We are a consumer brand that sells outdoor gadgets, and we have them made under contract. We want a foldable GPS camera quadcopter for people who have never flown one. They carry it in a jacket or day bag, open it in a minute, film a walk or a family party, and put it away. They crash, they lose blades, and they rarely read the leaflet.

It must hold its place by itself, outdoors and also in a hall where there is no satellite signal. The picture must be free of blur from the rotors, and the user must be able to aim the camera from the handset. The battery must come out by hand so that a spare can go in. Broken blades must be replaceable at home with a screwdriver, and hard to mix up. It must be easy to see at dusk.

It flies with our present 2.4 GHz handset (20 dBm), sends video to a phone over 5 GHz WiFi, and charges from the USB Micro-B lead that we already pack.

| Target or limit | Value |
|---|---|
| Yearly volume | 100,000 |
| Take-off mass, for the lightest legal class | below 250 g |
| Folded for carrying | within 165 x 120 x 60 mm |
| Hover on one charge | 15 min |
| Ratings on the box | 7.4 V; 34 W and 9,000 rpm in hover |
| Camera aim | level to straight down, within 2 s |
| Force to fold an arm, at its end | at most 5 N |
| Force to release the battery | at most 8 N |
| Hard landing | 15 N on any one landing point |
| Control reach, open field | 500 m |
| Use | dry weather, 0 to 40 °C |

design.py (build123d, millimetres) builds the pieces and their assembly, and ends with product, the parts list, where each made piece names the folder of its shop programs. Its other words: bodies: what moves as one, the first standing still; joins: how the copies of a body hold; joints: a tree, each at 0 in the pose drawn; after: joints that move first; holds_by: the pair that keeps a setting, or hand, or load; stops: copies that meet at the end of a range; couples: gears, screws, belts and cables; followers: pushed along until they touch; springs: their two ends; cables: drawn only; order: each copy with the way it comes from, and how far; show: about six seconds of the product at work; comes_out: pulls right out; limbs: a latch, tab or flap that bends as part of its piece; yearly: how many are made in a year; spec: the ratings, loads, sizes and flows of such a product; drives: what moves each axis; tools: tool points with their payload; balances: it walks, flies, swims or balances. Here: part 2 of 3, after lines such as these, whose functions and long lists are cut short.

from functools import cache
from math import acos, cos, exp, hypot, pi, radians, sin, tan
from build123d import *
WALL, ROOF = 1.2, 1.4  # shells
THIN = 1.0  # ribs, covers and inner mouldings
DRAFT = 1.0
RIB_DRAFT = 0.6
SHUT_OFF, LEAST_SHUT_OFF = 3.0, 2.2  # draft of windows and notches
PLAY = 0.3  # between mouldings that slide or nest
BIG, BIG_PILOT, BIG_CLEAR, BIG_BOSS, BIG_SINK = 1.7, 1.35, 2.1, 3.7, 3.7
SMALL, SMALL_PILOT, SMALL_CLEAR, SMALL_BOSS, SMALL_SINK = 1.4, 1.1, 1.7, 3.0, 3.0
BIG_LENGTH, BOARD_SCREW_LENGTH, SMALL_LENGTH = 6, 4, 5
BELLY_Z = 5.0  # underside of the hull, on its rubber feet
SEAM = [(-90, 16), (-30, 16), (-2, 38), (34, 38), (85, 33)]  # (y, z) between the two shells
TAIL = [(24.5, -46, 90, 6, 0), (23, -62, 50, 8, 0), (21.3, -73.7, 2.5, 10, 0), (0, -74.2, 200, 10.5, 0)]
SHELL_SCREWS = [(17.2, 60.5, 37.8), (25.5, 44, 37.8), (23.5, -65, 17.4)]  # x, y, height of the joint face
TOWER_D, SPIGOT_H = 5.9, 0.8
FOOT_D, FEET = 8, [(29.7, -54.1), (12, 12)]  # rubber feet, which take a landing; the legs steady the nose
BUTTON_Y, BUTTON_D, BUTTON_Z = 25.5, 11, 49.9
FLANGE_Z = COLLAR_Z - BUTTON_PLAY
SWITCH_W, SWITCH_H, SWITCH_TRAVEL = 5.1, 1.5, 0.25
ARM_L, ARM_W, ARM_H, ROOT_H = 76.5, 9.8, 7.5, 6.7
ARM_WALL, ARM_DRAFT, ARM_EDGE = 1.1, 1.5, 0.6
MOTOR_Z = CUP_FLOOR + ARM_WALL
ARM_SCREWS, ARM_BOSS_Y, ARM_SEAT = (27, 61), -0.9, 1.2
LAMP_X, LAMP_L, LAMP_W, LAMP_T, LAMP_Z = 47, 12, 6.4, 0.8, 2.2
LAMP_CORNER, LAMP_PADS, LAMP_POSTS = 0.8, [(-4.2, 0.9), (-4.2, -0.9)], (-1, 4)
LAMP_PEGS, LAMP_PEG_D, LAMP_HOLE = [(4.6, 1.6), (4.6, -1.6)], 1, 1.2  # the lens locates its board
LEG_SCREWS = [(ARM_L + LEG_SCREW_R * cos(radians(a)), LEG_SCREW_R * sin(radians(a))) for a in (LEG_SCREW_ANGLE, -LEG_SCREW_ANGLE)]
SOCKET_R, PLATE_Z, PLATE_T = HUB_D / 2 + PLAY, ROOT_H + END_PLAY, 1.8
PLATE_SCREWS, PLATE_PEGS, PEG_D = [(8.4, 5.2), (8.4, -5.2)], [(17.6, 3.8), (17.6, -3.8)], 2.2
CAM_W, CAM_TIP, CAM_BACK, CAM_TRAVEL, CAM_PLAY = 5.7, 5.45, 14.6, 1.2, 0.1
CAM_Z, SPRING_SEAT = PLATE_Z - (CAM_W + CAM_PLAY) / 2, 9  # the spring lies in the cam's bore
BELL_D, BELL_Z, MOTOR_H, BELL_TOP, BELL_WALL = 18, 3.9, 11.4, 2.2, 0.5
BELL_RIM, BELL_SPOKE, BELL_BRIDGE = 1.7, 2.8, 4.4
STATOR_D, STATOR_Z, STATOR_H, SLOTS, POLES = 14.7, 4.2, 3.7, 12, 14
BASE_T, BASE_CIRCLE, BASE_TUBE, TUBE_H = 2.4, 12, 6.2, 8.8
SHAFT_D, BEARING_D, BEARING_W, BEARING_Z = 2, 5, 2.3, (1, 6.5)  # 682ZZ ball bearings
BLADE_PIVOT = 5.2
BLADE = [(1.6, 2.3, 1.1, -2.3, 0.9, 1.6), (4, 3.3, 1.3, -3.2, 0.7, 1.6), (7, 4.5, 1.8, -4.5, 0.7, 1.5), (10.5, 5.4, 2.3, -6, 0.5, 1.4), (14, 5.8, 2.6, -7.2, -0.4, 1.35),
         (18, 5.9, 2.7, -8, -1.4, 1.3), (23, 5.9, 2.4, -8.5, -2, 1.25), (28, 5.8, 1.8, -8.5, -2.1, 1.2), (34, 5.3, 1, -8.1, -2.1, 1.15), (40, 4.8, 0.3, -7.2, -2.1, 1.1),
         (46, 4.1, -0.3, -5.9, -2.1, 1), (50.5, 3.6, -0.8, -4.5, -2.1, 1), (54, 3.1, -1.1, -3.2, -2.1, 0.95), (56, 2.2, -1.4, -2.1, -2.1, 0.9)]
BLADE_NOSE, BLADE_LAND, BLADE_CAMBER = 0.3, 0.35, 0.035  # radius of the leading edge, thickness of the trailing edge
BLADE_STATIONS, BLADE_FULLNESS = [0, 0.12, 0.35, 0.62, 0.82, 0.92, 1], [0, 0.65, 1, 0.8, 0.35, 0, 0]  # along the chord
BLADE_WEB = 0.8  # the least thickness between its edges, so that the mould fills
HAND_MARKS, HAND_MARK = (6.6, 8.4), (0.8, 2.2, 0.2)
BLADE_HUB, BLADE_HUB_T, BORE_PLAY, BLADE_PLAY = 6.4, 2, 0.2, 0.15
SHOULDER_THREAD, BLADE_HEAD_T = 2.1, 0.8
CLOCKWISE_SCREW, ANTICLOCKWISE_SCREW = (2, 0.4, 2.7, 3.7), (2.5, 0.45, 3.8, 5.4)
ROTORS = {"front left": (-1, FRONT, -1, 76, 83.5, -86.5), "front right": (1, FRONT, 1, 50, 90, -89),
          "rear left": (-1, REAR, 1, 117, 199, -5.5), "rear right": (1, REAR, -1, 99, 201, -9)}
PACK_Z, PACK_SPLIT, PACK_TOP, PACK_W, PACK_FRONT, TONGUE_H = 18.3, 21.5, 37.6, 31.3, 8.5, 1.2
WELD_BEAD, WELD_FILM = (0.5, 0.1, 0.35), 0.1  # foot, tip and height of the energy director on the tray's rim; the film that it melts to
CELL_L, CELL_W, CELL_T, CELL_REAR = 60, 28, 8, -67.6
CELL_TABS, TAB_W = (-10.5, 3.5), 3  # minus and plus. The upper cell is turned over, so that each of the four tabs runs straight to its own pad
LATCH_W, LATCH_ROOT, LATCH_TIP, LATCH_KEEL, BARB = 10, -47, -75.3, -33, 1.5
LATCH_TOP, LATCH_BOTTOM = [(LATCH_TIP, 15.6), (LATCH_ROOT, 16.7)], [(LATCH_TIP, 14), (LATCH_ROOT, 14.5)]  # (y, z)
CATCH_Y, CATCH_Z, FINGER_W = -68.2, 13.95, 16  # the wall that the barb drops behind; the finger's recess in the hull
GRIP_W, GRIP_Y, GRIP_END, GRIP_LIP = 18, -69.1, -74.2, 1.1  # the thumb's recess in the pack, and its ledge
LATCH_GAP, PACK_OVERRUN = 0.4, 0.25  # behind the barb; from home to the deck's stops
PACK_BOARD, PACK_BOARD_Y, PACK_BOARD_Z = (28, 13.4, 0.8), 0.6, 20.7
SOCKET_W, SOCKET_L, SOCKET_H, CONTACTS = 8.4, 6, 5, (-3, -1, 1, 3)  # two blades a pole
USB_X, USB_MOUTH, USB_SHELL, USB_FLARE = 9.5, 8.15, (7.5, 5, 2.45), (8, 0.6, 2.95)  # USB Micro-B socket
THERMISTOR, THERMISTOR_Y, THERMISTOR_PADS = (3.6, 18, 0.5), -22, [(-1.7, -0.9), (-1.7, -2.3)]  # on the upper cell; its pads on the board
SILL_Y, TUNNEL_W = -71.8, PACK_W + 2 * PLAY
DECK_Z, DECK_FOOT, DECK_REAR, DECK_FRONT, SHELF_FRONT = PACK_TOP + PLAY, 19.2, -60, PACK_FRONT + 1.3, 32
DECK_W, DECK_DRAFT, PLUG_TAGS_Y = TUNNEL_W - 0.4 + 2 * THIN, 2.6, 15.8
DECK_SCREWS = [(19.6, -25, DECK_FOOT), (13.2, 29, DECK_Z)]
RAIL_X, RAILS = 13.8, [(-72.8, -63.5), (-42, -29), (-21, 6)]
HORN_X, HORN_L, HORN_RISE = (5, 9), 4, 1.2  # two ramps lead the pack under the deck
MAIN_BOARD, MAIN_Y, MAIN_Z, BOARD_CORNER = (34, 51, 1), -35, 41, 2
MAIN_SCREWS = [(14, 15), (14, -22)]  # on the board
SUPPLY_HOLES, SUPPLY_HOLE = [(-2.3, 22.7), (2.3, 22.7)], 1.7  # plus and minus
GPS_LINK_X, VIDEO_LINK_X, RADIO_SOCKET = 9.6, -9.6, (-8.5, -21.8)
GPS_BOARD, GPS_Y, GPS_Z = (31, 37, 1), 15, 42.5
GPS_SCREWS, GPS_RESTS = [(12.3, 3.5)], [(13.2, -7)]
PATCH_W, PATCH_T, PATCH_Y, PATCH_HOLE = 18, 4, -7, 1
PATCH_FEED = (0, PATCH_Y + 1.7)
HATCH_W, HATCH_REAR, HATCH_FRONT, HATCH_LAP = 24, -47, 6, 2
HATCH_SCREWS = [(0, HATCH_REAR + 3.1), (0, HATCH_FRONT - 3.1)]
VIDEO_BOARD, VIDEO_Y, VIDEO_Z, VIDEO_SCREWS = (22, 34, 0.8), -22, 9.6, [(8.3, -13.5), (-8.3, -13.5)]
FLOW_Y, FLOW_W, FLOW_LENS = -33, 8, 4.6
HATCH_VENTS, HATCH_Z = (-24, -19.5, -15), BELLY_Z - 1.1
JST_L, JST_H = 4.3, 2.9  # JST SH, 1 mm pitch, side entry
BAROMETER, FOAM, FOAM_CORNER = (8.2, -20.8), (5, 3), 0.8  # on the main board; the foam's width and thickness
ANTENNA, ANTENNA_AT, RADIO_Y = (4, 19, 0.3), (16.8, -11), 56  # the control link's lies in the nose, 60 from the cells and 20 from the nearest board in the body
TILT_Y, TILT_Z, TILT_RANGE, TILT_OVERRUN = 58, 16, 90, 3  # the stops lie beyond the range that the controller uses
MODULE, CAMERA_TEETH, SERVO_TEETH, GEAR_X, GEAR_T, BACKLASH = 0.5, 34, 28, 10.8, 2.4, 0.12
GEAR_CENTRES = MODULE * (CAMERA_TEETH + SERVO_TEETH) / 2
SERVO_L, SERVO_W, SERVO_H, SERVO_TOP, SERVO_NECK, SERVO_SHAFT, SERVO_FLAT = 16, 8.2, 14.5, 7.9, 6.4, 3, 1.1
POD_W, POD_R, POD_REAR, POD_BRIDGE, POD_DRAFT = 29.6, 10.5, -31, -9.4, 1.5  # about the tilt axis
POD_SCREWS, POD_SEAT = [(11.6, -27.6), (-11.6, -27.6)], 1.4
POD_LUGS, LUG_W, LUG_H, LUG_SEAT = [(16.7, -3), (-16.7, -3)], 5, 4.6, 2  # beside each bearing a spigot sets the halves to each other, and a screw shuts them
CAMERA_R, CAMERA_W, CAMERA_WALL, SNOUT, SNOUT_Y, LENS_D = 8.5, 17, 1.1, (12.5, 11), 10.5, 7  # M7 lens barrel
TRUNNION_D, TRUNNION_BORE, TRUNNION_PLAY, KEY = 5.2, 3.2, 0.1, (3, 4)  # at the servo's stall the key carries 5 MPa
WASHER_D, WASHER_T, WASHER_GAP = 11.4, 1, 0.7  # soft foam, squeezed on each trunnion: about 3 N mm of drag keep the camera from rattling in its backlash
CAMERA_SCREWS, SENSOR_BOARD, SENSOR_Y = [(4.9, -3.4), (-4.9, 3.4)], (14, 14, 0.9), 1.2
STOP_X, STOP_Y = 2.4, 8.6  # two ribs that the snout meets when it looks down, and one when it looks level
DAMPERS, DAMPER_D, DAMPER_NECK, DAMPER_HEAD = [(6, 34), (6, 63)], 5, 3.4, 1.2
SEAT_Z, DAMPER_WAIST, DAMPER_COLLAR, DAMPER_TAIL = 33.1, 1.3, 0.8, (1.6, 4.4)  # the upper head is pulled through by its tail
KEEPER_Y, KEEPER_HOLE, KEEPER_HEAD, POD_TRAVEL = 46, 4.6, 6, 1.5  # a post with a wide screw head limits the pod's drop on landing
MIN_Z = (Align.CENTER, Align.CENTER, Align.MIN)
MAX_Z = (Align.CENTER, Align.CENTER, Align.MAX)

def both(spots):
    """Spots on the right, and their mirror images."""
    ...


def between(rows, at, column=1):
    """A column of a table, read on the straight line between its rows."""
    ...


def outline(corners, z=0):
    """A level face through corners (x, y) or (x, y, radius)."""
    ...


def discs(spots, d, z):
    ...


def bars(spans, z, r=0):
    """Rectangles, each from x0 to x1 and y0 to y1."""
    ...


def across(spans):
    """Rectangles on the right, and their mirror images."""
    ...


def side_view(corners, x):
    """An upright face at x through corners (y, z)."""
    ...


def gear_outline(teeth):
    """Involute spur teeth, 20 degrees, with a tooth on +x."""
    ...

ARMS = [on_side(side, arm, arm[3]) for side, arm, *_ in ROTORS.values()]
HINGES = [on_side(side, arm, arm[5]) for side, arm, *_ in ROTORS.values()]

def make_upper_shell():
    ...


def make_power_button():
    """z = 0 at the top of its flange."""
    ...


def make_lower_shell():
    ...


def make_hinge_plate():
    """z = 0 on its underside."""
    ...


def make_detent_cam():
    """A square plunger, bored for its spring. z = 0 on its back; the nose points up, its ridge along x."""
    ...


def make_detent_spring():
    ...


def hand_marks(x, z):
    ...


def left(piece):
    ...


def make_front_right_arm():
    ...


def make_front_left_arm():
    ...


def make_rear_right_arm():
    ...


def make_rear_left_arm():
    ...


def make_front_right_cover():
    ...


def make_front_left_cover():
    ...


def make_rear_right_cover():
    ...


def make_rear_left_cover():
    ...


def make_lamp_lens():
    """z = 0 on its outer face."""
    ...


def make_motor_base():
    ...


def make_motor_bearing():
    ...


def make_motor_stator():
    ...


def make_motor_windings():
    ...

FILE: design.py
def make_motor_bell(size):
    with BuildPart() as bell:
        extrude(discs([(0, 0)], BELL_D, BELL_Z), amount=MOTOR_H - BELL_Z)
        chamfer(bell.edges().group_by(Axis.Z)[-1], 0.3)
        extrude(discs([(0, 0)], BELL_D - 2 * BELL_WALL, BELL_Z), amount=MOTOR_H - BELL_TOP - BELL_Z, mode=Mode.SUBTRACT)
        with BuildSketch(Plane.XY.offset(MOTOR_H)) as windows:
            Circle(BELL_D / 2 - BELL_RIM)
            Rectangle(BELL_D, BELL_BRIDGE, mode=Mode.SUBTRACT)
            Rectangle(BELL_SPOKE, BELL_D, mode=Mode.SUBTRACT)
            fillet(windows.vertices(), 0.6)
        extrude(amount=-BELL_TOP, mode=Mode.SUBTRACT)
        extrude(discs([(0, 0)], SHAFT_D, MOTOR_H) + discs(both([(BLADE_PIVOT, 0)]), size[0], MOTOR_H), amount=-BELL_TOP, mode=Mode.SUBTRACT)
        with BuildSketch(Plane.XY.offset(TUBE_H + 0.05)):  # hub, down to the upper bearing
            Circle(SHAFT_D / 2 + 0.5)
            Circle(SHAFT_D / 2, mode=Mode.SUBTRACT)
        extrude(amount=MOTOR_H - BELL_TOP - TUBE_H)
    return bell.part


def make_motor_magnets():
    with BuildPart() as magnets:
        with BuildSketch(Plane.XY.offset(STATOR_Z - 0.15)):
            Circle(BELL_D / 2 - BELL_WALL)
            Circle(STATOR_D / 2 + 0.2, mode=Mode.SUBTRACT)
            with PolarLocations(STATOR_D / 2, POLES):
                Rectangle(1.9, 0.7, mode=Mode.SUBTRACT)
        extrude(amount=STATOR_H + 0.3)
    return magnets.part


def make_motor_shaft():
    with BuildPart() as shaft:
        extrude(discs([(0, 0)], SHAFT_D, 0.15), amount=MOTOR_H - 0.2)
        chamfer(shaft.edges().filter_by(GeomType.CIRCLE), 0.15)
        extrude(discs([(0, 0)], SHAFT_D + 1.4, BEARING_Z[0] - 0.05), amount=-0.4)  # retaining clip
    return shaft.part


def blade_points(row, share):
    """Along a blade's section, from behind its round nose: on its camber line (share 0), its upper face (1) or its lower face (-1)."""
    x, lead, lead_z, trail, trail_z, thick = row
    points = []
    for u, full in zip(BLADE_STATIONS, BLADE_FULLNESS):
        camber = lead_z + (trail_z - lead_z) * u + 4 * BLADE_CAMBER * (lead - trail) * u * (1 - u) * min(x / 18, 1)
        depth = {0: 2 * BLADE_NOSE, 1: BLADE_LAND}.get(u, BLADE_WEB + (thick - BLADE_WEB) * full)
        points.append((x, (lead - BLADE_NOSE) * (1 - u) + trail * u, camber + share * depth / 2))
    return points


def blade_section(row):
    upper, lower = blade_points(row, 1), blade_points(row, -1)
    return Face(Wire([Edge.make_spline(upper, parameters=BLADE_STATIONS), Edge.make_line(upper[-1], lower[-1]), Edge.make_spline(lower, parameters=BLADE_STATIONS),
                      Edge.make_three_point_arc(lower[0], row[:3], upper[0])]))


@cache
def plain_blade(size):
    """Pivot at the origin, z = 0 under its hub, the leading edge toward +y."""
    with BuildPart() as blade:
        loft([blade_section(row) for row in BLADE])
        Cylinder(BLADE_HUB / 2, BLADE_HUB_T, align=MIN_Z)
        Cylinder((size[2] + BORE_PLAY) / 2, 3 * BLADE_HUB_T, mode=Mode.SUBTRACT)
    return blade.part


def make_anticlockwise_blade():
    with BuildPart() as marks:
        extrude(hand_marks(0, 0), amount=2 * BLADE_HUB_T)
        add(Pos(0, 0, HAND_MARK[2]) * plain_blade(ANTICLOCKWISE_SCREW), mode=Mode.INTERSECT)
    with BuildPart() as blade:
        add([plain_blade(ANTICLOCKWISE_SCREW), marks.part])
    return blade.part


def make_clockwise_blade():
    return left(plain_blade(CLOCKWISE_SCREW))


def cross_recess(z, span):
    return bars([(-span / 2, span / 2, -span / 8, span / 8)], z) + bars([(-span / 8, span / 8, -span / 2, span / 2)], z)


def make_blade_screw(size):
    """z = 0 under its shoulder, which seats on the bell and leaves the blade free to swing."""
    (thread, _, shoulder, width), head = size, BLADE_HUB_T + BLADE_PLAY
    with BuildPart() as screw:
        Cylinder(thread / 2, SHOULDER_THREAD, align=MAX_Z)
        Cylinder(shoulder / 2, head, align=MIN_Z)
        extrude(discs([(0, 0)], width, head), amount=BLADE_HEAD_T)
        fillet(screw.edges().group_by(Axis.Z)[-1], 0.4)
        extrude(cross_recess(head + BLADE_HEAD_T, 2), amount=-0.8, mode=Mode.SUBTRACT)
    return screw.part


def make_screw(d, length, head_d, head_h, tip):
    """Pan head with a cross recess; the origin is under the head. tip: length and end diameter of the point."""
    with BuildPart() as screw:
        with BuildSketch(Plane.XZ):
            Polygon((0, -length), (tip[1] / 2, -length), (d / 2, tip[0] - length), (d / 2, 0), (head_d / 2, 0), (head_d / 2, 0.55 * head_h), (0.34 * head_d, head_h), (0, head_h), align=None)
        revolve(axis=Axis.Z)
        extrude(cross_recess(head_h, head_d / 2), amount=-head_h / 2, mode=Mode.SUBTRACT)
    return screw.part


def make_tapping_screw(d, length):
    return make_screw(d, length, round(1.9 * d, 1), 0.83 * d, (0.8 * d, 0.3))


def make_keeper_screw():
    """A tapping screw with a washer head."""
    with BuildPart() as screw:
        add(make_tapping_screw(SMALL, SMALL_LENGTH))
        Cylinder(KEEPER_HEAD / 2, 0.5, align=MIN_Z)
    return screw.part


def make_foot():
    with BuildPart() as foot:
        Cone(FOOT_D / 2 - 0.65, FOOT_D / 2, BELLY_Z, align=MAX_Z)
    return foot.part


# ---------------------------------------------------------------- deck, belly cover and pack

MAIN_POSTS = [(x, MAIN_Y + y) for x, y in both(MAIN_SCREWS)]
GPS_POSTS = [(x, GPS_Y + y) for x, y in both(GPS_SCREWS)]


@cache
def tunnel_room():
    with BuildPart() as room:
        extrude(bars([(-TUNNEL_W / 2 + 0.3, TUNNEL_W / 2 - 0.3, DECK_REAR - 5, DECK_FRONT)], DECK_Z), amount=DECK_FOOT - DECK_Z, taper=-LEAST_SHUT_OFF)
        extrude(bars([(-TUNNEL_W, TUNNEL_W, DECK_REAR - 9, DECK_FRONT - 0.2)], DECK_Z), amount=DECK_FOOT - DECK_Z, taper=-DRAFT, mode=Mode.INTERSECT)
    return room.part


@cache
def plug_notch():
    with BuildPart() as notch:
        extrude(bars([(-SOCKET_W / 2 - 0.1, SOCKET_W / 2 + 0.1, DECK_FRONT - 2, DECK_FRONT + 3)], PACK_SPLIT + SOCKET_H + 0.05), amount=DECK_FOOT - PACK_SPLIT - SOCKET_H - 0.05, taper=-SHUT_OFF)
    return notch.part


@cache
def under_shelf():
    """What lies ahead of the deck's front wall, which thins toward its foot."""
    face = DECK_FRONT + 1.25
    with BuildPart() as room:
        extrude(side_view([(face, DECK_Z + THIN), (face - 0.2, DECK_FOOT), (SHELF_FRONT + 9, DECK_FOOT), (SHELF_FRONT + 9, DECK_Z + THIN)], 0), amount=TUNNEL_W, both=True)
    return room.part


def horn_side(lower, upper):
    """The side of a ramp behind the deck's roof, between two heights over the roof's underside."""
    tip = DECK_REAR - HORN_L
    return [(DECK_REAR, DECK_Z + lower), (DECK_REAR, DECK_Z + upper), (tip, DECK_Z + HORN_RISE + upper), (tip, DECK_Z + HORN_RISE + lower)]


def make_deck():
    top, half = DECK_Z + THIN, DECK_W / 2
    (ear_x, ear_y, _), (shelf_x, shelf_y, _) = DECK_SCREWS
    with BuildPart() as deck:
        extrude(bars([(-half, half, DECK_REAR, DECK_FRONT + 2)], top), amount=DECK_FOOT - top, taper=-DECK_DRAFT)
        add(under_shelf(), mode=Mode.SUBTRACT)
        extrude(bars([(-GPS_BOARD[0] / 2, GPS_BOARD[0] / 2, 0, SHELF_FRONT)], DECK_Z, 3), amount=THIN)
        extrude(bars([(-ear_x - 2.4, ear_x + 2.4, ear_y - 2.6, ear_y + 2.6)], DECK_FOOT, 2.3), amount=WALL)
        extrude(discs(MAIN_POSTS, SMALL_BOSS, MAIN_Z), amount=top - MAIN_Z, taper=-DRAFT)
        extrude(discs(GPS_POSTS, SMALL_BOSS, GPS_Z), amount=top - GPS_Z, taper=-DRAFT)
        extrude(discs([(x, GPS_Y + y) for x, y in both(GPS_RESTS)] + [(0, SHELF_FRONT - 2)], 1.8, GPS_Z), amount=top - GPS_Z, taper=-DRAFT)
        add([tunnel_room(), plug_notch()], mode=Mode.SUBTRACT)
        for x in (HORN_X[0], -HORN_X[1]):
            extrude(side_view(horn_side(0, THIN), x), amount=HORN_X[1] - HORN_X[0], dir=(1, 0, 0))
        face = pack_plan(DECK_Z - 2.8).bounding_box().max.Y + PACK_OVERRUN
        extrude(bars(across([(RAIL_X - WALL, RAIL_X, face, DECK_FRONT)]), DECK_Z), amount=-2.8)  # they take a hard shove off the plug
        windows = [(-9.5, 9.5, -53, -37), (-9.5, 9.5, -34, -18), (-10, 10, DECK_FRONT + 1.6, PLUG_TAGS_Y + 2)]  # for air, and for the leads from below
        extrude(bars(windows, DECK_Z, 2), amount=THIN, mode=Mode.SUBTRACT)
        extrude(discs(MAIN_POSTS + GPS_POSTS, SMALL_PILOT, DECK_Z), amount=GPS_Z - DECK_Z, mode=Mode.SUBTRACT)
        extrude(discs(both([(ear_x, ear_y)]), BIG_CLEAR, DECK_FOOT) + discs(both([(shelf_x, shelf_y)]), BIG_CLEAR, DECK_Z), amount=WALL, mode=Mode.SUBTRACT)
    return deck.part


def make_belly_cover():
    video = [(x, VIDEO_Y + y) for x, y in VIDEO_SCREWS]
    with BuildPart() as cover:
        extrude(bars([(-HATCH_W / 2 - HATCH_LAP, HATCH_W / 2 + HATCH_LAP, HATCH_REAR - HATCH_LAP, HATCH_FRONT + HATCH_LAP)], HATCH_Z, 5), amount=BELLY_Z - HATCH_Z)
        chamfer(cover.edges().group_by(Axis.Z)[0], 0.5)
        extrude(bars(across([(HATCH_W / 2 - 0.15 - WALL, HATCH_W / 2 - 0.15, HATCH_REAR + 3, HATCH_FRONT - 3)]), BELLY_Z), amount=WALL)
        extrude(discs(HATCH_SCREWS, BIG_SINK + 2 * THIN, BELLY_Z), amount=WALL)
        extrude(discs(video, SMALL_BOSS, VIDEO_Z), amount=BELLY_Z - VIDEO_Z, taper=-DRAFT)
        extrude(discs(both([(video[0][0], VIDEO_Y + 10.2)]), 1.8, VIDEO_Z), amount=BELLY_Z - VIDEO_Z, taper=-DRAFT)
        with BuildSketch(Plane.XY.offset(BELLY_Z)):  # fence round the flow camera
            with Locations((0, FLOW_Y)):
                Rectangle(FLOW_W + 0.2 + 2 * WALL, FLOW_W + 0.2 + 2 * WALL)
                Rectangle(FLOW_W + 0.2, FLOW_W + 0.2, mode=Mode.SUBTRACT)
        extrude(amount=2)
        extrude(discs(HATCH_SCREWS, BIG_SINK, HATCH_Z), amount=BELLY_Z + 0.2 - HATCH_Z, mode=Mode.SUBTRACT)
        extrude(discs(HATCH_SCREWS, BIG_CLEAR, HATCH_Z) + discs([(0, FLOW_Y)], FLOW_LENS + PLAY, HATCH_Z), amount=3, mode=Mode.SUBTRACT)
        extrude(discs(video, SMALL_PILOT, VIDEO_Z), amount=-(SMALL_LENGTH - VIDEO_BOARD[2] + 0.55), mode=Mode.SUBTRACT)
        extrude(bars([(-8.5, 8.5, y - 0.9, y + 0.9) for y in HATCH_VENTS], HATCH_Z, 0.8), amount=BELLY_Z - HATCH_Z, mode=Mode.SUBTRACT)
    return cover.part


def pack_plan(z, inset=0):
    """The pack's outline at height z; its rear face lies flush with the tail."""
    x, y, _, lean, _ = TAIL[-1]
    shrink = inset + abs(z - PACK_SPLIT) * tan(radians(DRAFT))
    rear = y + 0.1 + (max(z, PACK_SPLIT) - SEAM[0][1]) * tan(radians(lean)) + (inset if z >= PACK_SPLIT else shrink)
    half, front, r = PACK_W / 2 - shrink, PACK_FRONT - shrink, 1.5 - inset
    return outline([(half, front, r), (half, rear + 0.45, r), (0, rear, 200), (-half, rear + 0.45, r), (-half, front, r)], z)


def latch_gap(rear):
    """The side of the gap between the tray's whole floor and the latch, from the latch's root back to rear. Both faces have draft for a slide."""
    (tip, low), (_, high) = LATCH_TOP
    share = (LATCH_ROOT - rear) / (LATCH_ROOT - tip)
    floor = [(LATCH_ROOT, PACK_Z - PLAY), (pack_plan(PACK_Z).bounding_box().min.Y + 1, PACK_Z)]
    return [(LATCH_ROOT, high), *floor, (rear, PACK_Z + PLAY * share), (rear, high + (low - high) * share)]


@cache
def usb_sill():
    """Room in the tray's rim for the flare of the USB socket."""
    with BuildPart() as sill:
        half = (USB_FLARE[0] + PLAY) / 2
        extrude(bars([(USB_X - half, USB_X + half, PACK_FRONT - THIN - 0.1, PACK_FRONT + 1)], PACK_SPLIT - 0.45), amount=0.45, taper=-SHUT_OFF)
    return sill.part


def weld_ring(foot, tip, height):
    """A ridge along the tray's rim, from under the weld's film; it leaves out the two sockets."""
    with BuildPart() as ring:
        for way, mode in ((-1, Mode.ADD), (1, Mode.SUBTRACT)):
            loft([Pos(0, 0, z - WELD_FILM) * pack_plan(PACK_SPLIT, (THIN + way * width) / 2) for z, width in ((0, foot), (height, tip))], ruled=True, mode=mode)
        extrude(bars([(-SOCKET_W / 2 - 0.5, USB_X + USB_FLARE[0] / 2 + 0.5, PACK_FRONT - 2 * THIN, PACK_FRONT + 1)], PACK_SPLIT - WELD_FILM), amount=1, taper=-SHUT_OFF, mode=Mode.SUBTRACT)
    return ring.part


def pack_latch():
    """A tapered arm under the tray, with its barb and the lip that a finger hooks."""
    catch, barb, under, root = CATCH_Y + LATCH_GAP, CATCH_Z - BARB, lambda y: (y, between(LATCH_BOTTOM, y)), LATCH_ROOT + 2
    lip = [(LATCH_TIP, LATCH_BOTTOM[0][1] - GRIP_LIP), (LATCH_TIP + 1.2, LATCH_BOTTOM[0][1] - GRIP_LIP), under(LATCH_TIP + 1.5)]
    gap = latch_gap(LATCH_TIP)
    side = [LATCH_TOP[0], *lip, under(catch), (catch, barb), (catch + 0.6, barb), under(catch + 4), (root, LATCH_BOTTOM[1][1]), (root + 0.2, PACK_Z), gap[2], gap[1], (*gap[0], 0.5)]
    keel = lambda x: bars([(x - ROOF / 2, x + ROOF / 2, root - 1, LATCH_KEEL + 1)], PACK_Z)
    with BuildPart() as keels:  # they spread the latch's moment along the floor
        for x in (ROOF / 2 - LATCH_W / 2, 0, LATCH_W / 2 - ROOF / 2):
            extrude(keel(x), amount=barb - PACK_Z, taper=DRAFT)
        extrude(side_view([(root, LATCH_BOTTOM[1][1]), (LATCH_KEEL, PACK_Z), (root, PACK_Z)], 0), amount=LATCH_W, both=True, mode=Mode.INTERSECT)
    with BuildPart() as latch:
        extrude(bars([(-LATCH_W / 2, LATCH_W / 2, LATCH_TIP - 1, LATCH_KEEL)], PACK_Z), amount=barb - PACK_Z - 1, taper=DRAFT)
        extrude(side_view(side, 0), amount=LATCH_W, both=True, mode=Mode.INTERSECT)
        add(keels.part)
    return latch.part


def make_pack_tray():
    with BuildPart() as tray:
        loft([pack_plan(PACK_Z), pack_plan(PACK_SPLIT)], ruled=True)
        extrude(side_view([(PACK_FRONT - 1.2, PACK_Z), (PACK_FRONT, PACK_Z + 0.7), (PACK_FRONT, PACK_Z)], 0), amount=PACK_W, both=True, mode=Mode.SUBTRACT)  # lead-in
        loft([pack_plan(PACK_Z + THIN, THIN), pack_plan(PACK_SPLIT, THIN)], ruled=True, mode=Mode.SUBTRACT)
        rear, inner = PACK_BOARD_Y - PACK_BOARD[1] / 2 - 0.15, PACK_W / 2 - THIN - 0.08
        extrude(bars(across([(PACK_BOARD[0] / 2 - 1, PACK_W / 2 - 0.5, rear, PACK_FRONT - 0.5)]), PACK_Z + THIN), amount=PACK_BOARD_Z - PACK_Z - THIN)  # ledges for the board
        extrude(bars([(-PACK_W / 2 + 0.5, PACK_W / 2 - 0.5, rear - THIN, rear)], PACK_Z + THIN), amount=PACK_SPLIT - PACK_Z - THIN)
        end = pack_plan(PACK_SPLIT + TONGUE_H, THIN).bounding_box().min.Y + 0.55
        tongues = across([(inner - 1.5, inner, rear - THIN, rear), (inner - 4, inner, end, end + THIN)])  # they locate the case for welding
        extrude(bars(tongues, PACK_SPLIT + TONGUE_H), amount=PACK_Z + THIN - PACK_SPLIT - TONGUE_H, taper=-RIB_DRAFT)
        add(pack_latch())
        add(usb_sill(), mode=Mode.SUBTRACT)
    return tray.part


@cache
def pack_ports():
    """Notches for the blade socket and the USB Micro-B socket. Both face forward, so the pack is charged only out of the craft."""
    with BuildPart() as ports:
        for x, width, height in ((0, SOCKET_W + 0.1, SOCKET_H + 0.05), (USB_X, USB_FLARE[0] + PLAY, USB_FLARE[2])):
            extrude(bars([(x - width / 2, x + width / 2, PACK_FRONT - 2, PACK_FRONT + 3)], PACK_SPLIT + height), amount=-height, taper=-LEAST_SHUT_OFF)
    return ports.part


@cache
def thumb_recess(margin=0):
    """In the pack's rear face, from its ledge upward; or from the split, with a wall round it."""
    half, z = GRIP_W / 2 + margin, PACK_SPLIT + (0 if margin else WALL)
    with BuildPart() as recess:
        extrude(bars([(-half, half, GRIP_END - 5, GRIP_Y + margin)], z, 1 + margin), amount=PACK_TOP - PACK_SPLIT, taper=-DRAFT)
    return recess.part


def make_pack_case():
    with BuildPart() as room:
        loft([pack_plan(PACK_SPLIT, THIN), pack_plan(PACK_TOP - THIN, THIN)], ruled=True)
        edge = PACK_BOARD_Y - PACK_BOARD[1] / 2
        extrude(bars(across([(PACK_BOARD[0] / 2 - 0.6, PACK_W / 2, edge, edge + THIN)]), PACK_SPLIT + 0.05), amount=PACK_TOP - PACK_SPLIT, taper=-RIB_DRAFT, mode=Mode.SUBTRACT)  # hold the board down
        add(thumb_recess(THIN), mode=Mode.SUBTRACT)
    with BuildPart() as case:
        loft([pack_plan(PACK_SPLIT), pack_plan(PACK_TOP)], ruled=True)
        fillet(case.faces().sort_by(Axis.Z)[-1].edges(), 1)
        add([room.part, pack_ports(), thumb_recess()], mode=Mode.SUBTRACT)
        top, lip = PACK_SPLIT + WALL, GRIP_END + GRIP_LIP
        ledge = [(GRIP_END, PACK_SPLIT), (GRIP_END + 0.1, top + GRIP_LIP), (lip, top + GRIP_LIP), (lip + 0.2, top), (GRIP_Y, top), (GRIP_Y, PACK_SPLIT)]
        extrude(side_view(ledge, 0), amount=GRIP_W / 2 - 1.2, both=True)
    return case.part


def make_cell():
    """The sealed end, with the tabs, points to +y; z = 0 in the middle of its thickness."""
    with BuildPart() as cell:
        along = (Align.CENTER, Align.MIN, Align.CENTER)
        Box(CELL_W, CELL_L - 3, CELL_T, align=along)
        fillet(cell.edges(), 1.2)
        Box(CELL_W - 3, CELL_L, 0.8, align=along)
        with Locations(*[(x, CELL_L) for x in CELL_TABS]):  # the flat tabs, up to their bend
            Box(TAB_W, 0.6, 0.2, align=along)
    return cell.part


def make_thermistor():
    with BuildPart() as film:
        Box(*THERMISTOR, align=MIN_Z)
    return film.part


def make_charging_socket():
    """USB Micro-B. The origin is on the board, under the middle of its mouth."""
    with BuildPart() as socket:
        with Locations((0, 0, USB_SHELL[2] / 2)):
            mouth = (Align.CENTER, Align.MAX, Align.CENTER)
            Box(*USB_SHELL, align=mouth)
            Box(*USB_FLARE, align=mouth)
            Box(6.9, 3.5, 1.85, align=mouth, mode=Mode.SUBTRACT)
            with Locations((0, -0.8, 0.3)):
                Box(5, 3, 0.6, align=mouth)  # tongue
    return socket.part


def contact_plan(x, stations):
    """A blade or its slot seen from above: half widths at stations along y."""
    return outline([(x + half, y) for y, half in stations] + [(x - half, y) for y, half in stations[::-1]], SOCKET_H / 2)


def make_pack_socket():
    """The origin is under the middle of its mouth. The slots are flared, and find a blade that is 0.6 off."""
    with BuildPart() as socket:
        Box(SOCKET_W, SOCKET_L, SOCKET_H, align=(Align.CENTER, Align.MAX, Align.MIN))
        for x in CONTACTS:
            extrude(contact_plan(x, [(0, 0.75), (-0.8, 0.35), (1 - SOCKET_L, 0.35)]), amount=1.8, both=True, mode=Mode.SUBTRACT)
    return socket.part


def make_pack_plug():
    """The origin is under the middle of the socket's mouth. Its two flanges straddle the deck's front wall."""
    wall = DECK_FRONT - PACK_FRONT
    with BuildPart() as plug:
        extrude(bars([(-SOCKET_W / 2, SOCKET_W / 2, 0.1, PLUG_TAGS_Y - PACK_FRONT + 1.2)], 0), amount=SOCKET_H)
        extrude(bars([(-SOCKET_W / 2 - 1.5, SOCKET_W / 2 + 1.5, y, y + 1) for y in (0.1, wall + THIN + 0.2)], 0), amount=SOCKET_H + 1)
        for x in CONTACTS:
            extrude(contact_plan(x, [(0.1, 0.3), (2.3 - SOCKET_L, 0.3), (1.5 - SOCKET_L, 0.1)]), amount=1.5, both=True)
    return plug.part


# ---------------------------------------------------------------- boards and bought modules

def bare_board(size, corner, holes=()):
    with BuildPart() as board:
        with BuildSketch():
            RectangleRounded(size[0], size[1], corner)
            for spots, d in holes:
                with Locations(*spots):
                    Circle(d / 2, mode=Mode.SUBTRACT)
        extrude(amount=size[2])
    return board.part


def make_main_board():
    return bare_board(MAIN_BOARD, BOARD_CORNER, [(both(MAIN_SCREWS), SMALL_CLEAR), (SUPPLY_HOLES, SUPPLY_HOLE)])


def make_gps_board():
    return bare_board(GPS_BOARD, BOARD_CORNER, [(both(GPS_SCREWS), SMALL_CLEAR), ([PATCH_FEED], PATCH_HOLE)])


def make_pack_board():
    return bare_board(PACK_BOARD, BOARD_CORNER / 2)


def make_lamp_board():
    return bare_board((LAMP_L, LAMP_W, LAMP_T), LAMP_CORNER, [(LAMP_PEGS, LAMP_HOLE)])


def make_video_board():
    return bare_board(VIDEO_BOARD, BOARD_CORNER, [(VIDEO_SCREWS, SMALL_CLEAR)])


def make_video_shield():
    with BuildPart() as can:
        extrude(bars([(-8, 8, -9, 9)], 0, 0.8), amount=2)
        extrude(bars([(-7.8, 7.8, -8.8, 8.8)], 0, 0.6), amount=1.8, mode=Mode.SUBTRACT)
    return can.part


def make_signal_plug(ways):
    """A JST SH socket with its keyed plug in it; the leads leave toward +y."""
    with BuildPart() as plug:
        Box(ways + 2, JST_L, JST_H, align=(Align.CENTER, Align.MAX, Align.MIN))
        with Locations((0, 0, 0.5)):
            Box(ways + 1, 1.6, 2, align=(Align.CENTER, Align.MIN, Align.MIN))
        with Locations((0, 0, 2.5)):
            Box(1, 1.6, 0.3, align=(Align.CENTER, Align.MIN, Align.MIN))
    return plug.part


def make_flow_camera():
    """z = 0 on the shoulder round its lens, which looks down."""
    with BuildPart() as camera:
        Box(FLOW_W, FLOW_W, VIDEO_Z - BELLY_Z - 0.05, align=MIN_Z)
        Cylinder(FLOW_LENS / 2, 0.9, align=MAX_Z)
    return camera.part


def make_gps_patch():
    with BuildPart() as patch:
        Box(PATCH_W, PATCH_W, PATCH_T - 0.05, align=MIN_Z)
        chamfer(patch.edges().filter_by(Axis.Z), 1.2)
        with Locations((0, 0, PATCH_T - 0.05)):
            Box(PATCH_W - 4, PATCH_W - 4, 0.05, align=MIN_Z)
        with Locations((0, PATCH_FEED[1] - PATCH_Y, PATCH_T)):  # the feed pin and its head
            Cylinder(1, 0.4, align=MIN_Z)
            Cylinder(PATCH_HOLE / 2 - 0.1, PATCH_T + 1.7, align=MAX_Z)
    return patch.part


def make_antenna():
    with BuildPart() as strip:
        extrude(bars([(-ANTENNA[0] / 2, ANTENNA[0] / 2, -ANTENNA[1] / 2, ANTENNA[1] / 2)], 0, 0.5), amount=ANTENNA[2])
    return strip.part


def make_switch_body():
    with BuildPart() as body:
        Box(SWITCH_W, SWITCH_W, SWITCH_H - 0.5, align=MIN_Z)
        chamfer(body.edges().filter_by(Axis.Z), 1)
        extrude(discs([(0, 0)], 2.1, SWITCH_H - 0.8 - SWITCH_TRAVEL), amount=1, mode=Mode.SUBTRACT)
    return body.part


def make_switch_plunger():
    with BuildPart() as plunger:
        extrude(discs([(0, 0)], 2, SWITCH_H), amount=-0.8)
    return plunger.part


def make_barometer_foam():
    with BuildPart() as foam:
        extrude(bars([(-FOAM[0] / 2, FOAM[0] / 2, -FOAM[0] / 2, FOAM[0] / 2)], 0, FOAM_CORNER), amount=FOAM[1])
    return foam.part


# ---------------------------------------------------------------- camera pod, about the tilt axis

SERVO_REAR = -GEAR_CENTRES + SERVO_W / 2 - SERVO_L
CHEEK_X = CAMERA_W / 2 + WASHER_GAP
STOP_FACE = SNOUT[1] / 2 + SNOUT_Y * sin(radians(TILT_OVERRUN))  # from the tilt axis
KEEPER_TOP = SEAT_Z + WALL + POD_TRAVEL


@cache
def pod_body(inset=0):
    """The upper half of the pod, with two cheeks that carry the camera; or its room."""
    x, gap, side = POD_W / 2, CHEEK_X, inset * ARM_WALL / WALL
    half = [(x - side, POD_REAR + side, 3 - side), (x - side, POD_R + 2), (gap + side, POD_R + 2), (gap + side, POD_BRIDGE - side)]
    r = POD_R - inset
    with BuildPart() as body:
        extrude(outline(half + [(-c[0], *c[1:]) for c in half[::-1]]), amount=POD_R + 1, taper=POD_DRAFT)
        with BuildSketch(Plane.YZ):
            Circle(r)
            Rectangle(-POD_REAR + 1, 2 * r, align=(Align.MAX, Align.CENTER))
        extrude(amount=POD_W, both=True, mode=Mode.INTERSECT)
    return body.part

@cache
def pod_notches():
    """The trunnions' bearings and the leads' way out, in the upper half."""
    with BuildPart() as notches:
        Cylinder((TRUNNION_D + TRUNNION_PLAY) / 2, 2 * GEAR_X, rotation=(0, 90, 0))
        with Locations((0, POD_REAR, 0)):
            Box(17.2, 2 * WALL + 0.4, 2.4)
    return notches.part


@cache
def servo_cradle():
    """In the upper half: ribs on the servo's flank and round its foot, and a saddle for its neck, which sets the gears' centres."""
    y, flank, foot = SERVO_REAR + SERVO_L / 2 - 0.6, SERVO_W / 2 + 0.05, SERVO_TOP - SERVO_H
    ends = [(foot + 1.5, foot + 2.7, *span) for span in ((POD_REAR, SERVO_REAR - 0.05), (SERVO_REAR + SERVO_L + 0.05, POD_BRIDGE - 0.5))]
    with BuildPart() as cradle:
        extrude(bars([(-0.5, 0.5, POD_REAR, POD_BRIDGE)], flank), amount=POD_R, taper=-DRAFT)
        extrude(bars([(foot - 0.5, SERVO_TOP + 0.5, y - 0.5, y + 0.5)], flank), amount=POD_R, taper=-DRAFT)
        extrude(bars(ends + [(foot - 1.2, foot - 0.15, y - 1.5, y + 1.5)], 1.5), amount=POD_R, taper=-DRAFT)
        extrude(bars([(SERVO_TOP + 0.15, SERVO_TOP + 1.2, y - 1.5, POD_BRIDGE - 0.5)], 0), amount=POD_R, taper=-DRAFT)
        with Locations((SERVO_TOP + 1, -GEAR_CENTRES, 0)):
            Cylinder((SERVO_NECK + 0.06) / 2, 2.4, rotation=(0, 90, 0), mode=Mode.SUBTRACT)
    return cradle.part


def pod_lugs():
    (x, y), _ = POD_LUGS
    return bars([(-x - LUG_W / 2, x + LUG_W / 2, y - LUG_W / 2, y + LUG_W / 2)], 0, LUG_W / 2 - 0.2) - bars([(0.6 - POD_W / 2, POD_W / 2 - 0.6, y - LUG_W, y + LUG_W)], 0)


@cache
def hood():
    """The bracket's roof, carried on over the camera to the front dampers; still solid."""
    with BuildPart() as block:
        extrude(bars([(-CHEEK_X - ROOF, CHEEK_X + ROOF, POD_BRIDGE - 1, POD_R + 2)], 0), amount=POD_R, taper=POD_DRAFT)
        extrude(side_view([(POD_REAR, 0), (POD_R + 0.3, 0), (POD_R - 0.3, POD_R), (POD_REAR, POD_R)], 0), amount=POD_W, both=True, mode=Mode.INTERSECT)
    return block.part


@cache
def camera_bay():
    with BuildPart() as bay:
        extrude(bars([(-CHEEK_X, CHEEK_X, POD_BRIDGE, POD_R + 3)], 0), amount=POD_R - WALL, taper=RIB_DRAFT)
    return bay.part


def make_camera_bracket():
    keeper = [(0, KEEPER_Y - TILT_Y)]
    with BuildPart() as room:
        add(pod_body(WALL))
        add(servo_cradle(), mode=Mode.SUBTRACT)
        extrude(discs(POD_SCREWS, SMALL_BOSS + 1.8, 0), amount=POD_R, taper=-DRAFT, mode=Mode.SUBTRACT)
    with BuildPart() as bracket:
        add([pod_body(), hood()])
        extrude(pod_lugs(), amount=LUG_H, taper=DRAFT)
        extrude(discs(POD_LUGS, SMALL_BOSS, 0), amount=-SPIGOT_H)
        chamfer(bracket.edges().group_by(Axis.Z)[0], 0.2)
        add([room.part, camera_bay(), pod_notches()], mode=Mode.SUBTRACT)
        extrude(bars([(-1.5, 1.5, STOP_Y - THIN / 2, STOP_Y + THIN / 2)], STOP_FACE + 0.02), amount=POD_R - WALL / 2 - STOP_FACE, taper=-DRAFT)
        extrude(discs(keeper, SMALL_BOSS, KEEPER_TOP - TILT_Z), amount=TILT_Z + POD_R - KEEPER_TOP, taper=-RIB_DRAFT)
        extrude(discs(keeper, SMALL_PILOT, KEEPER_TOP - TILT_Z), amount=-SMALL_LENGTH - 1, mode=Mode.SUBTRACT)
        extrude(discs(POD_SCREWS, SMALL_PILOT, 0), amount=POD_R - 3, mode=Mode.SUBTRACT)
        extrude(discs(POD_LUGS, SMALL_PILOT, -SPIGOT_H), amount=LUG_H + SPIGOT_H - THIN, mode=Mode.SUBTRACT)
        extrude(discs([(x, y - TILT_Y) for x, y in both(DAMPERS)], DAMPER_NECK, POD_R), amount=-WALL, mode=Mode.SUBTRACT)
    return bracket.part


@cache
def pod_counterbores():
    with BuildPart() as bores:
        extrude(discs(POD_SCREWS, SMALL_SINK, POD_SEAT), amount=POD_R + 2, taper=-DRAFT)
    return bores.part


@cache
def tilt_stops():
    """Two ribs on the bridge, before the camera's room is taken out of them."""
    with BuildPart() as ribs:
        extrude(bars(across([(STOP_X - THIN / 2, STOP_X + THIN / 2, POD_BRIDGE - 0.4, -STOP_FACE + 0.05)]), POD_R), amount=-POD_R, taper=-SHUT_OFF)
    return ribs.part


@cache
def tilt_room():
    """What the camera takes up at its lower stop."""
    with BuildPart() as room:
        Cylinder(CAMERA_R + 0.4, CAMERA_W, rotation=(0, 90, 0))
        extrude(bars([(-CAMERA_W / 2, CAMERA_W / 2, -STOP_FACE + 0.02, 0)], POD_R), amount=-POD_R, taper=-SHUT_OFF)
    return room.part


def make_bracket_cover():
    """Drawn like the bracket, open side down, and turned over about y in the product."""
    with BuildPart() as room:
        add(pod_body(WALL))
        add(servo_cradle().mirror(Plane.YZ), mode=Mode.SUBTRACT)
        extrude(discs(POD_SCREWS, SMALL_SINK + 1.8, 0), amount=POD_R, taper=-DRAFT, mode=Mode.SUBTRACT)
    with BuildPart() as cover:
        add(pod_body())
        extrude(pod_lugs(), amount=LUG_SEAT, taper=DRAFT)
        add([room.part, pod_notches(), pod_counterbores()], mode=Mode.SUBTRACT)
        extrude(discs(POD_SCREWS + POD_LUGS, SMALL_CLEAR, 0), amount=LUG_SEAT, mode=Mode.SUBTRACT)
        extrude(discs(POD_LUGS, SMALL_BOSS + TRUNNION_PLAY, 0), amount=SPIGOT_H + 0.1, mode=Mode.SUBTRACT)
        add(tilt_stops() - tilt_room())
    return cover.part


@cache
def camera_half(inset=0, snout=False):
    """Half of the camera's barrel, from its split at z = 0 upward; or its room."""
    with BuildPart() as body:
        extrude(bars([(-CAMERA_W / 2 + inset, CAMERA_W / 2 - inset, -CAMERA_R - 1, CAMERA_R + 1)], 0), amount=CAMERA_R + 1, taper=DRAFT)
        Cylinder(CAMERA_R - inset, CAMERA_W + 2, rotation=(0, 90, 0), mode=Mode.INTERSECT)
        if snout:
            with BuildSketch(Plane.XY.offset(SNOUT_Y - inset)):
                RectangleRounded(SNOUT[0] - 2 * inset, SNOUT[1] - 2 * inset, 3 - inset)
            extrude(amount=3 - SNOUT_Y, taper=-SHUT_OFF)
    return body.part


@cache
def lead_trunnion():
    """Half of the left trunnion, which the two halves share."""
    with BuildPart() as half:
        Cylinder(TRUNNION_D / 2, GEAR_X, rotation=(0, -90, 0), align=MIN_Z)
        split(bisect_by=Plane.XY)
    return half.part


@cache
def gear_trunnion(play=0):
    """The right trunnion, which is whole on the front half."""
    with BuildPart() as trunnion:
        with Locations((GEAR_X, 0, 0)):
            Cylinder((TRUNNION_D + play) / 2, GEAR_X - CAMERA_W / 2 + CAMERA_WALL + (0.3 if play else -0.1), rotation=(0, 90, 0), align=MAX_Z)
    return trunnion.part


@cache
def lead_bore():
    with BuildPart() as bore:
        with Locations((-GEAR_X, 0, 0)):
            Cylinder(TRUNNION_BORE / 2, 2 * (GEAR_X - CAMERA_W / 2 + WALL), rotation=(0, 90, 0))
    return bore.part


def make_camera_front():
    """z is the lens axis; y points down in the product."""
    screws, seat = [(x, -z) for x, z in CAMERA_SCREWS], SENSOR_Y + SENSOR_BOARD[2]
    with BuildPart() as room:
        add(camera_half(CAMERA_WALL, True))
        extrude(discs(screws, SMALL_BOSS + 0.2, seat), amount=SNOUT_Y, taper=-DRAFT, mode=Mode.SUBTRACT)
    with BuildPart() as front:
        add([camera_half(0, True), lead_trunnion(), gear_trunnion()])
        fillet(front.faces().sort_by(Axis.Z)[-1].edges(), 0.6)
        with Locations((GEAR_X + GEAR_T / 2, 0, 0)):
            Box(GEAR_T, KEY[1], KEY[0])  # the key that the gear is pressed onto
        chamfer(front.faces().sort_by(Axis.X)[-1].edges(), 0.3)
        add([room.part, lead_bore()], mode=Mode.SUBTRACT)
        extrude(discs(screws, SMALL_PILOT, seat), amount=3.7, mode=Mode.SUBTRACT)
        extrude(discs([(0, 0)], LENS_D + PLAY, SNOUT_Y), amount=-CAMERA_WALL, mode=Mode.SUBTRACT)
    return front.part


@cache
def camera_counterbores():
    with BuildPart() as bores:
        extrude(discs(CAMERA_SCREWS, SMALL_SINK - 0.1, THIN - SENSOR_Y), amount=CAMERA_R + 2, taper=-DRAFT)
    return bores.part


def make_camera_back():
    """z points to the tail, y up."""
    with BuildPart() as towers:
        extrude(discs(CAMERA_SCREWS, SMALL_SINK + 2.2, -SENSOR_Y), amount=CAMERA_R + SENSOR_Y, taper=-DRAFT)
        Cylinder(CAMERA_R - CAMERA_WALL / 2, CAMERA_W, rotation=(0, 90, 0), mode=Mode.INTERSECT)
        extrude(bars(across([(CAMERA_W / 2 - CAMERA_WALL - 0.1, CAMERA_W, -CAMERA_R, CAMERA_R)]), 0), amount=-SENSOR_Y, mode=Mode.SUBTRACT)  # they enter the front half
    with BuildPart() as back:
        add([camera_half(), lead_trunnion()])
        add([camera_half(CAMERA_WALL), lead_bore()], mode=Mode.SUBTRACT)
        add(towers.part)
        add(gear_trunnion(TRUNNION_PLAY), mode=Mode.SUBTRACT)
        add(camera_counterbores(), mode=Mode.SUBTRACT)
        extrude(discs(CAMERA_SCREWS, SMALL_CLEAR, -SENSOR_Y), amount=THIN, mode=Mode.SUBTRACT)
    return back.part


def make_camera_module():
    """Sensor board, lens holder and M7 barrel, in the front half's frame."""
    seat = SENSOR_Y + SENSOR_BOARD[2]
    with BuildPart() as module:
        with BuildSketch(Plane.XY.offset(SENSOR_Y)):
            RectangleRounded(SENSOR_BOARD[0], SENSOR_BOARD[1], 1)
            with Locations(*[(x, -z) for x, z in CAMERA_SCREWS]):
                Circle(SMALL_CLEAR / 2, mode=Mode.SUBTRACT)
        extrude(amount=SENSOR_BOARD[2])
        extrude(discs([(0, 0)], LENS_D + 1.2, seat), amount=3.5)
        extrude(discs([(0, 0)], LENS_D, seat), amount=SNOUT_Y - 0.1 - seat)
        with Locations((0, 0, SNOUT_Y - 0.1)):
            Cone(1.5, 2.8, 0.8, align=MAX_Z, mode=Mode.SUBTRACT)
    return module.part


def make_friction_washer():
    with BuildPart() as washer:
        with BuildSketch():
            Circle(WASHER_D / 2)
            Circle((TRUNNION_D + TRUNNION_PLAY) / 2, mode=Mode.SUBTRACT)
        extrude(amount=WASHER_T)
    return washer.part


def make_camera_gear():
    with BuildPart() as gear:
        extrude(gear_outline(CAMERA_TEETH), amount=GEAR_T)
        Box(KEY[0] - 0.05, KEY[1] - 0.05, 3 * GEAR_T, mode=Mode.SUBTRACT)
    return gear.part


def servo_spline(d):
    with BuildSketch() as sketch:
        Circle(d / 2)
        with Locations((SERVO_FLAT + (d - SERVO_SHAFT) / 2, 0)):
            Rectangle(d, d, align=(Align.MIN, Align.CENTER), mode=Mode.SUBTRACT)
    return sketch.sketch


def make_servo_pinion():
    with BuildPart() as pinion:
        extrude(Rot(0, 0, 180 / SERVO_TEETH) * gear_outline(SERVO_TEETH), amount=GEAR_T)
        extrude(servo_spline(SERVO_SHAFT - 0.1), amount=GEAR_T, mode=Mode.SUBTRACT)
    return pinion.part


def make_servo_case():
    """z is its output's axis, z = 0 the top of the case; its long end points to -x. It has no ears: the pod's ribs hold it."""
    with BuildPart() as case:
        extrude(bars([(SERVO_W / 2 - SERVO_L, SERVO_W / 2, -SERVO_W / 2, SERVO_W / 2)], 0, 0.8), amount=-SERVO_H)
        Cylinder(SERVO_NECK / 2, 2, align=MIN_Z)
        Cylinder(SERVO_SHAFT / 2 + 0.03, 6, mode=Mode.SUBTRACT)
    return case.part


def make_servo_output():
    with BuildPart() as output:
        extrude(discs([(0, 0)], SERVO_SHAFT, -2.95), amount=GEAR_X - SERVO_TOP + 2.95)
        extrude(Pos(0, 0, GEAR_X - SERVO_TOP) * servo_spline(SERVO_SHAFT), amount=GEAR_T)
    return output.part


def make_damper():
    """z = 0 in the middle of its waist."""
    bead = (SEAT_Z - TILT_Z - POD_R) / 2
    head, (tail_d, tail_l) = bead + WALL + DAMPER_HEAD, DAMPER_TAIL
    half = [(DAMPER_WAIST / 2, bead - DAMPER_COLLAR - 0.4), (DAMPER_D / 2, bead - DAMPER_COLLAR), (DAMPER_D / 2, bead), (DAMPER_NECK / 2, bead), (DAMPER_NECK / 2, bead + WALL),
            (DAMPER_D / 2 - 0.2, bead + WALL), (DAMPER_D / 2 - 0.2, bead + WALL + 0.4), (tail_d / 2, head)]
    with BuildPart() as damper:
        with BuildSketch(Plane.XZ):
            Polygon((0, -head), *[(r, -z) for r, z in half[::-1]], *half, (tail_d / 2, head + tail_l), (0, head + tail_l), align=None)
        revolve(axis=Axis.Z)
    return damper.part


# ---------------------------------------------------------------- places

MOTORS = [arm * Pos(ARM_L, 0, MOTOR_Z) for arm in ARMS]
BELLS = [Pos(motor.position) * Rot(0, 0, rotor[3]) for motor, rotor in zip(MOTORS, ROTORS.values())]
BLADE_SEATS = [[bell * Pos(end * BLADE_PIVOT, 0, MOTOR_H) for end in (1, -1)] for bell in BELLS]
BLADES = [[Pos(seat.position) * Pos(0, 0, BLADE_PLAY / 2) * Rot(0, 0, angle) for seat, angle in zip(seats, rotor[4:])] for seats, rotor in zip(BLADE_SEATS, ROTORS.values())]
SIDES = [rotor[0] for rotor in ROTORS.values()]
UNDER = Rot(180, 0, 0)
POD = Pos(0, TILT_Y, TILT_Z)
SERVO = POD * Pos(SERVO_TOP, -GEAR_CENTRES, 0) * Location(Plane.YZ)
MAIN_TOP, GPS_TOP, VIDEO_TOP = MAIN_Z + MAIN_BOARD[2], GPS_Z + GPS_BOARD[2], VIDEO_Z + VIDEO_BOARD[2]
MAIN_EDGE, VIDEO_EDGE, GPS_SOCKET_Y = MAIN_Y + MAIN_BOARD[1] / 2 - 0.6, VIDEO_Y + VIDEO_BOARD[1] / 2, 1.5
CAMERA_LEAD_X, SERVO_LEAD_X = -6.5, 7.5
RADIO_ANTENNA = Pos(0, RADIO_Y, SEAT_Z + WALL) * Rot(0, 0, 90)
CELLS = [Pos(0, CELL_REAR, PACK_Z + THIN + (k + 0.5) * CELL_T) * Rot(0, 180 * k, 0) for k in (0, 1)]
CELLS_TOP = PACK_Z + THIN + 2 * CELL_T

if __name__ == "__main__":
    big_screw, small_screw = make_tapping_screw(BIG, BIG_LENGTH), make_tapping_screw(SMALL, SMALL_LENGTH)
    board_screw, motor_screw = make_tapping_screw(SMALL, BOARD_SCREW_LENGTH), make_screw(1.6, 3, 3.2, 1.3, (0.2, 1.2))
    plate, cam, spring, washer = make_hinge_plate(), make_detent_cam(), make_detent_spring(), make_friction_washer()
    base, bearing, stator, windings = make_motor_base(), make_motor_bearing(), make_motor_stator(), make_motor_windings()
    magnets, shaft = make_motor_magnets(), make_motor_shaft()
    clockwise_bell, anticlockwise_bell = make_motor_bell(CLOCKWISE_SCREW), make_motor_bell(ANTICLOCKWISE_SCREW)
    clockwise_screw, anticlockwise_screw = make_blade_screw(CLOCKWISE_SCREW), make_blade_screw(ANTICLOCKWISE_SCREW)
    clockwise, anticlockwise, lens, lamp = make_clockwise_blade(), make_anticlockwise_blade(), make_lamp_lens(), make_lamp_board()
    cell, damper, foot, antenna, gps_plug, video_plug = make_cell(), make_damper(), make_foot(), make_antenna(), make_signal_plug(7), make_signal_plug(4)
    assembly = Compound(children=[
        Pos(0, 0, 0) * make_lower_shell(),  # Lower shell-1
        Pos(0, 0, 0) * make_upper_shell(),  # Upper shell-1
        Pos(0, BUTTON_Y, FLANGE_Z) * make_power_button(),  # Power button-1
        Pos(0, 0, 0) * make_deck(),  # Deck-1
        Pos(0, 0, 0) * make_belly_cover(),  # Belly cover-1
        *[Pos(x, y, z - SPIGOT_H - WALL) * UNDER * big_screw for x, y, z in both(SHELL_SCREWS)],  # Shell screw
        *[Pos(x, y, z + (THIN if y > 0 else WALL)) * big_screw for x, y, z in both(DECK_SCREWS)],  # Deck screw
        *[Pos(x, y, BELLY_Z + 0.2) * UNDER * big_screw for x, y in HATCH_SCREWS],  # Belly screw
        *[Pos(x, y, BELLY_Z) * foot for x, y in both(FEET)],  # Rubber foot
        ARMS[0] * make_front_left_arm(),  # Front left arm-1
        ARMS[1] * make_front_right_arm(),  # Front right arm-1
        ARMS[2] * make_rear_left_arm(),  # Rear left arm-1
        ARMS[3] * make_rear_right_arm(),  # Rear right arm-1
        ARMS[0] * make_front_left_cover(),  # Front left cover-1
        ARMS[1] * make_front_right_cover(),  # Front right cover-1
        ARMS[2] * make_rear_left_cover(),  # Rear left cover-1
        ARMS[3] * make_rear_right_cover(),  # Rear right cover-1
        *[arm * Pos(x, side * ARM_BOSS_Y, ARM_SEAT) * UNDER * small_screw for arm, side in zip(ARMS, SIDES) for x in ARM_SCREWS],  # Cover screw
        *[arm * Pos(x, y, ARM_SEAT) * UNDER * small_screw for arm in ARMS[:2] for x, y in LEG_SCREWS],  # Leg screw
        *[arm * Pos(LAMP_X, 0, 0) * lens for arm in ARMS],  # Lamp lens
        *[arm * Pos(LAMP_X, 0, LAMP_Z + LAMP_T) * UNDER * lamp for arm in ARMS],  # Lamp board
        *[hinge * Pos(0, 0, PLATE_Z) * plate for hinge in HINGES],  # Hinge plate
        *[hinge * Pos(x, y, PLATE_Z + PLATE_T) * big_screw for hinge in HINGES for x, y in PLATE_SCREWS],  # Hinge screw
        *[hinge * Pos(CAM_BACK, 0, CAM_Z) * Rot(0, -90, 0) * cam for hinge in HINGES],  # Detent cam
        *[hinge * Pos(SPRING_SEAT, 0, CAM_Z) * Rot(0, 90, 0) * spring for hinge in HINGES],  # Detent spring
        *[motor * base for motor in MOTORS],  # Motor base
        *[motor * Pos(0, 0, z) * bearing for motor in MOTORS for z in BEARING_Z],  # Motor bearing
        *[motor * stator for motor in MOTORS],  # Motor stator
        *[motor * windings for motor in MOTORS],  # Motor windings
        *[place * clockwise_bell for place in (BELLS[0], BELLS[3])],  # Clockwise motor bell
        *[place * anticlockwise_bell for place in (BELLS[1], BELLS[2])],  # Anticlockwise motor bell
        *[place * magnets for place in BELLS],  # Motor magnets
        *[place * shaft for place in BELLS],  # Motor shaft
        *[motor * Rot(0, 0, angle) * Pos(BASE_CIRCLE / 2, 0, -ARM_WALL) * UNDER * motor_screw for motor in MOTORS for angle in (0, 120, 240)],  # Motor screw
        *[place * clockwise for place in BLADES[0] + BLADES[3]],  # Clockwise blade
        *[place * anticlockwise for place in BLADES[1] + BLADES[2]],  # Anticlockwise blade
        *[seat * clockwise_screw for seat in BLADE_SEATS[0] + BLADE_SEATS[3]],  # Clockwise blade screw
        *[seat * anticlockwise_screw for seat in BLADE_SEATS[1] + BLADE_SEATS[2]],  # Anticlockwise blade screw
        Pos(0, MAIN_Y, MAIN_Z) * make_main_board(),  # Main board-1
        *[Pos(x, y, MAIN_TOP) * board_screw for x, y in MAIN_POSTS],  # Main board screw
        Pos(BAROMETER[0], MAIN_Y + BAROMETER[1], MAIN_TOP) * make_barometer_foam(),  # Barometer foam-1
        Pos(0, GPS_Y, GPS_Z) * make_gps_board(),  # GPS board-1
        *[Pos(x, y, GPS_TOP) * board_screw for x, y in GPS_POSTS],  # GPS screw
        Pos(0, GPS_Y + PATCH_Y, GPS_TOP) * make_gps_patch(),  # GPS patch antenna-1
        Pos(0, BUTTON_Y, GPS_TOP) * make_switch_body(),  # Power switch-1
        Pos(0, BUTTON_Y, GPS_TOP) * make_switch_plunger(),  # Switch plunger-1
        Pos(GPS_LINK_X, MAIN_EDGE, MAIN_TOP) * gps_plug,  # GPS plug-1
        Pos(GPS_LINK_X, GPS_SOCKET_Y, GPS_Z) * UNDER * gps_plug,  # GPS plug-2
        Pos(VIDEO_LINK_X, MAIN_EDGE, MAIN_TOP) * video_plug,  # Video plug-1
        Pos(CAMERA_LEAD_X, VIDEO_EDGE, VIDEO_Z) * Rot(0, 180, 0) * video_plug,  # Video plug-2
        Pos(CAMERA_LEAD_X, VIDEO_EDGE, VIDEO_TOP) * make_signal_plug(6),  # Camera plug-1
        Pos(SERVO_LEAD_X, VIDEO_EDGE, VIDEO_TOP) * make_signal_plug(3),  # Servo plug-1
        Pos(0, VIDEO_Y, VIDEO_Z) * make_video_board(),  # Video board-1
        Pos(0, VIDEO_Y, VIDEO_TOP) * make_video_shield(),  # Video shield-1
        *[Pos(x, VIDEO_Y + y, VIDEO_TOP) * small_screw for x, y in VIDEO_SCREWS],  # Video screw
        Pos(0, FLOW_Y, BELLY_Z) * make_flow_camera(),  # Flow camera-1
        Pos(*ANTENNA_AT, BELLY_Z + WALL) * antenna,  # Antenna-1
        RADIO_ANTENNA * antenna,  # Antenna-2
        Pos(0, PACK_FRONT, PACK_SPLIT) * make_pack_plug(),  # Pack plug-1
        Pos(0, PACK_FRONT, PACK_SPLIT) * make_pack_socket(),  # Pack socket-1
        Pos(0, 0, 0) * make_pack_tray(),  # Pack tray-1
        Pos(0, 0, 0) * make_pack_case(),  # Pack case-1
        Pos(0, PACK_BOARD_Y, PACK_BOARD_Z) * make_pack_board(),  # Pack board-1
        Pos(USB_X, USB_MOUTH, PACK_SPLIT) * make_charging_socket(),  # Charging socket-1
        *[place * cell for place in CELLS],  # Battery cell
        Pos(0, THERMISTOR_Y, CELLS_TOP) * make_thermistor(),  # Cell thermistor-1
        POD * make_camera_bracket(),  # Camera bracket-1
        POD * Rot(0, 180, 0) * make_bracket_cover(),  # Bracket cover-1
        *[POD * Pos(x, y, -seat) * UNDER * small_screw for spots, seat in ((POD_SCREWS, POD_SEAT), (POD_LUGS, LUG_SEAT)) for x, y in spots],  # Bracket screw
        Pos(0, KEEPER_Y, KEEPER_TOP) * make_keeper_screw(),  # Keeper screw-1
        *[Pos(x, y, (SEAT_Z + TILT_Z + POD_R) / 2) * damper for x, y in both(DAMPERS)],  # Damper
        POD * Rot(-90, 0, 0) * make_camera_front(),  # Camera front-1
        POD * Rot(90, 0, 0) * make_camera_back(),  # Camera back-1
        POD * Rot(-90, 0, 0) * make_camera_module(),  # Camera module-1
        *[POD * Pos(x, SENSOR_Y - THIN, z) * Rot(90, 0, 0) * small_screw for x, z in CAMERA_SCREWS],  # Camera screw
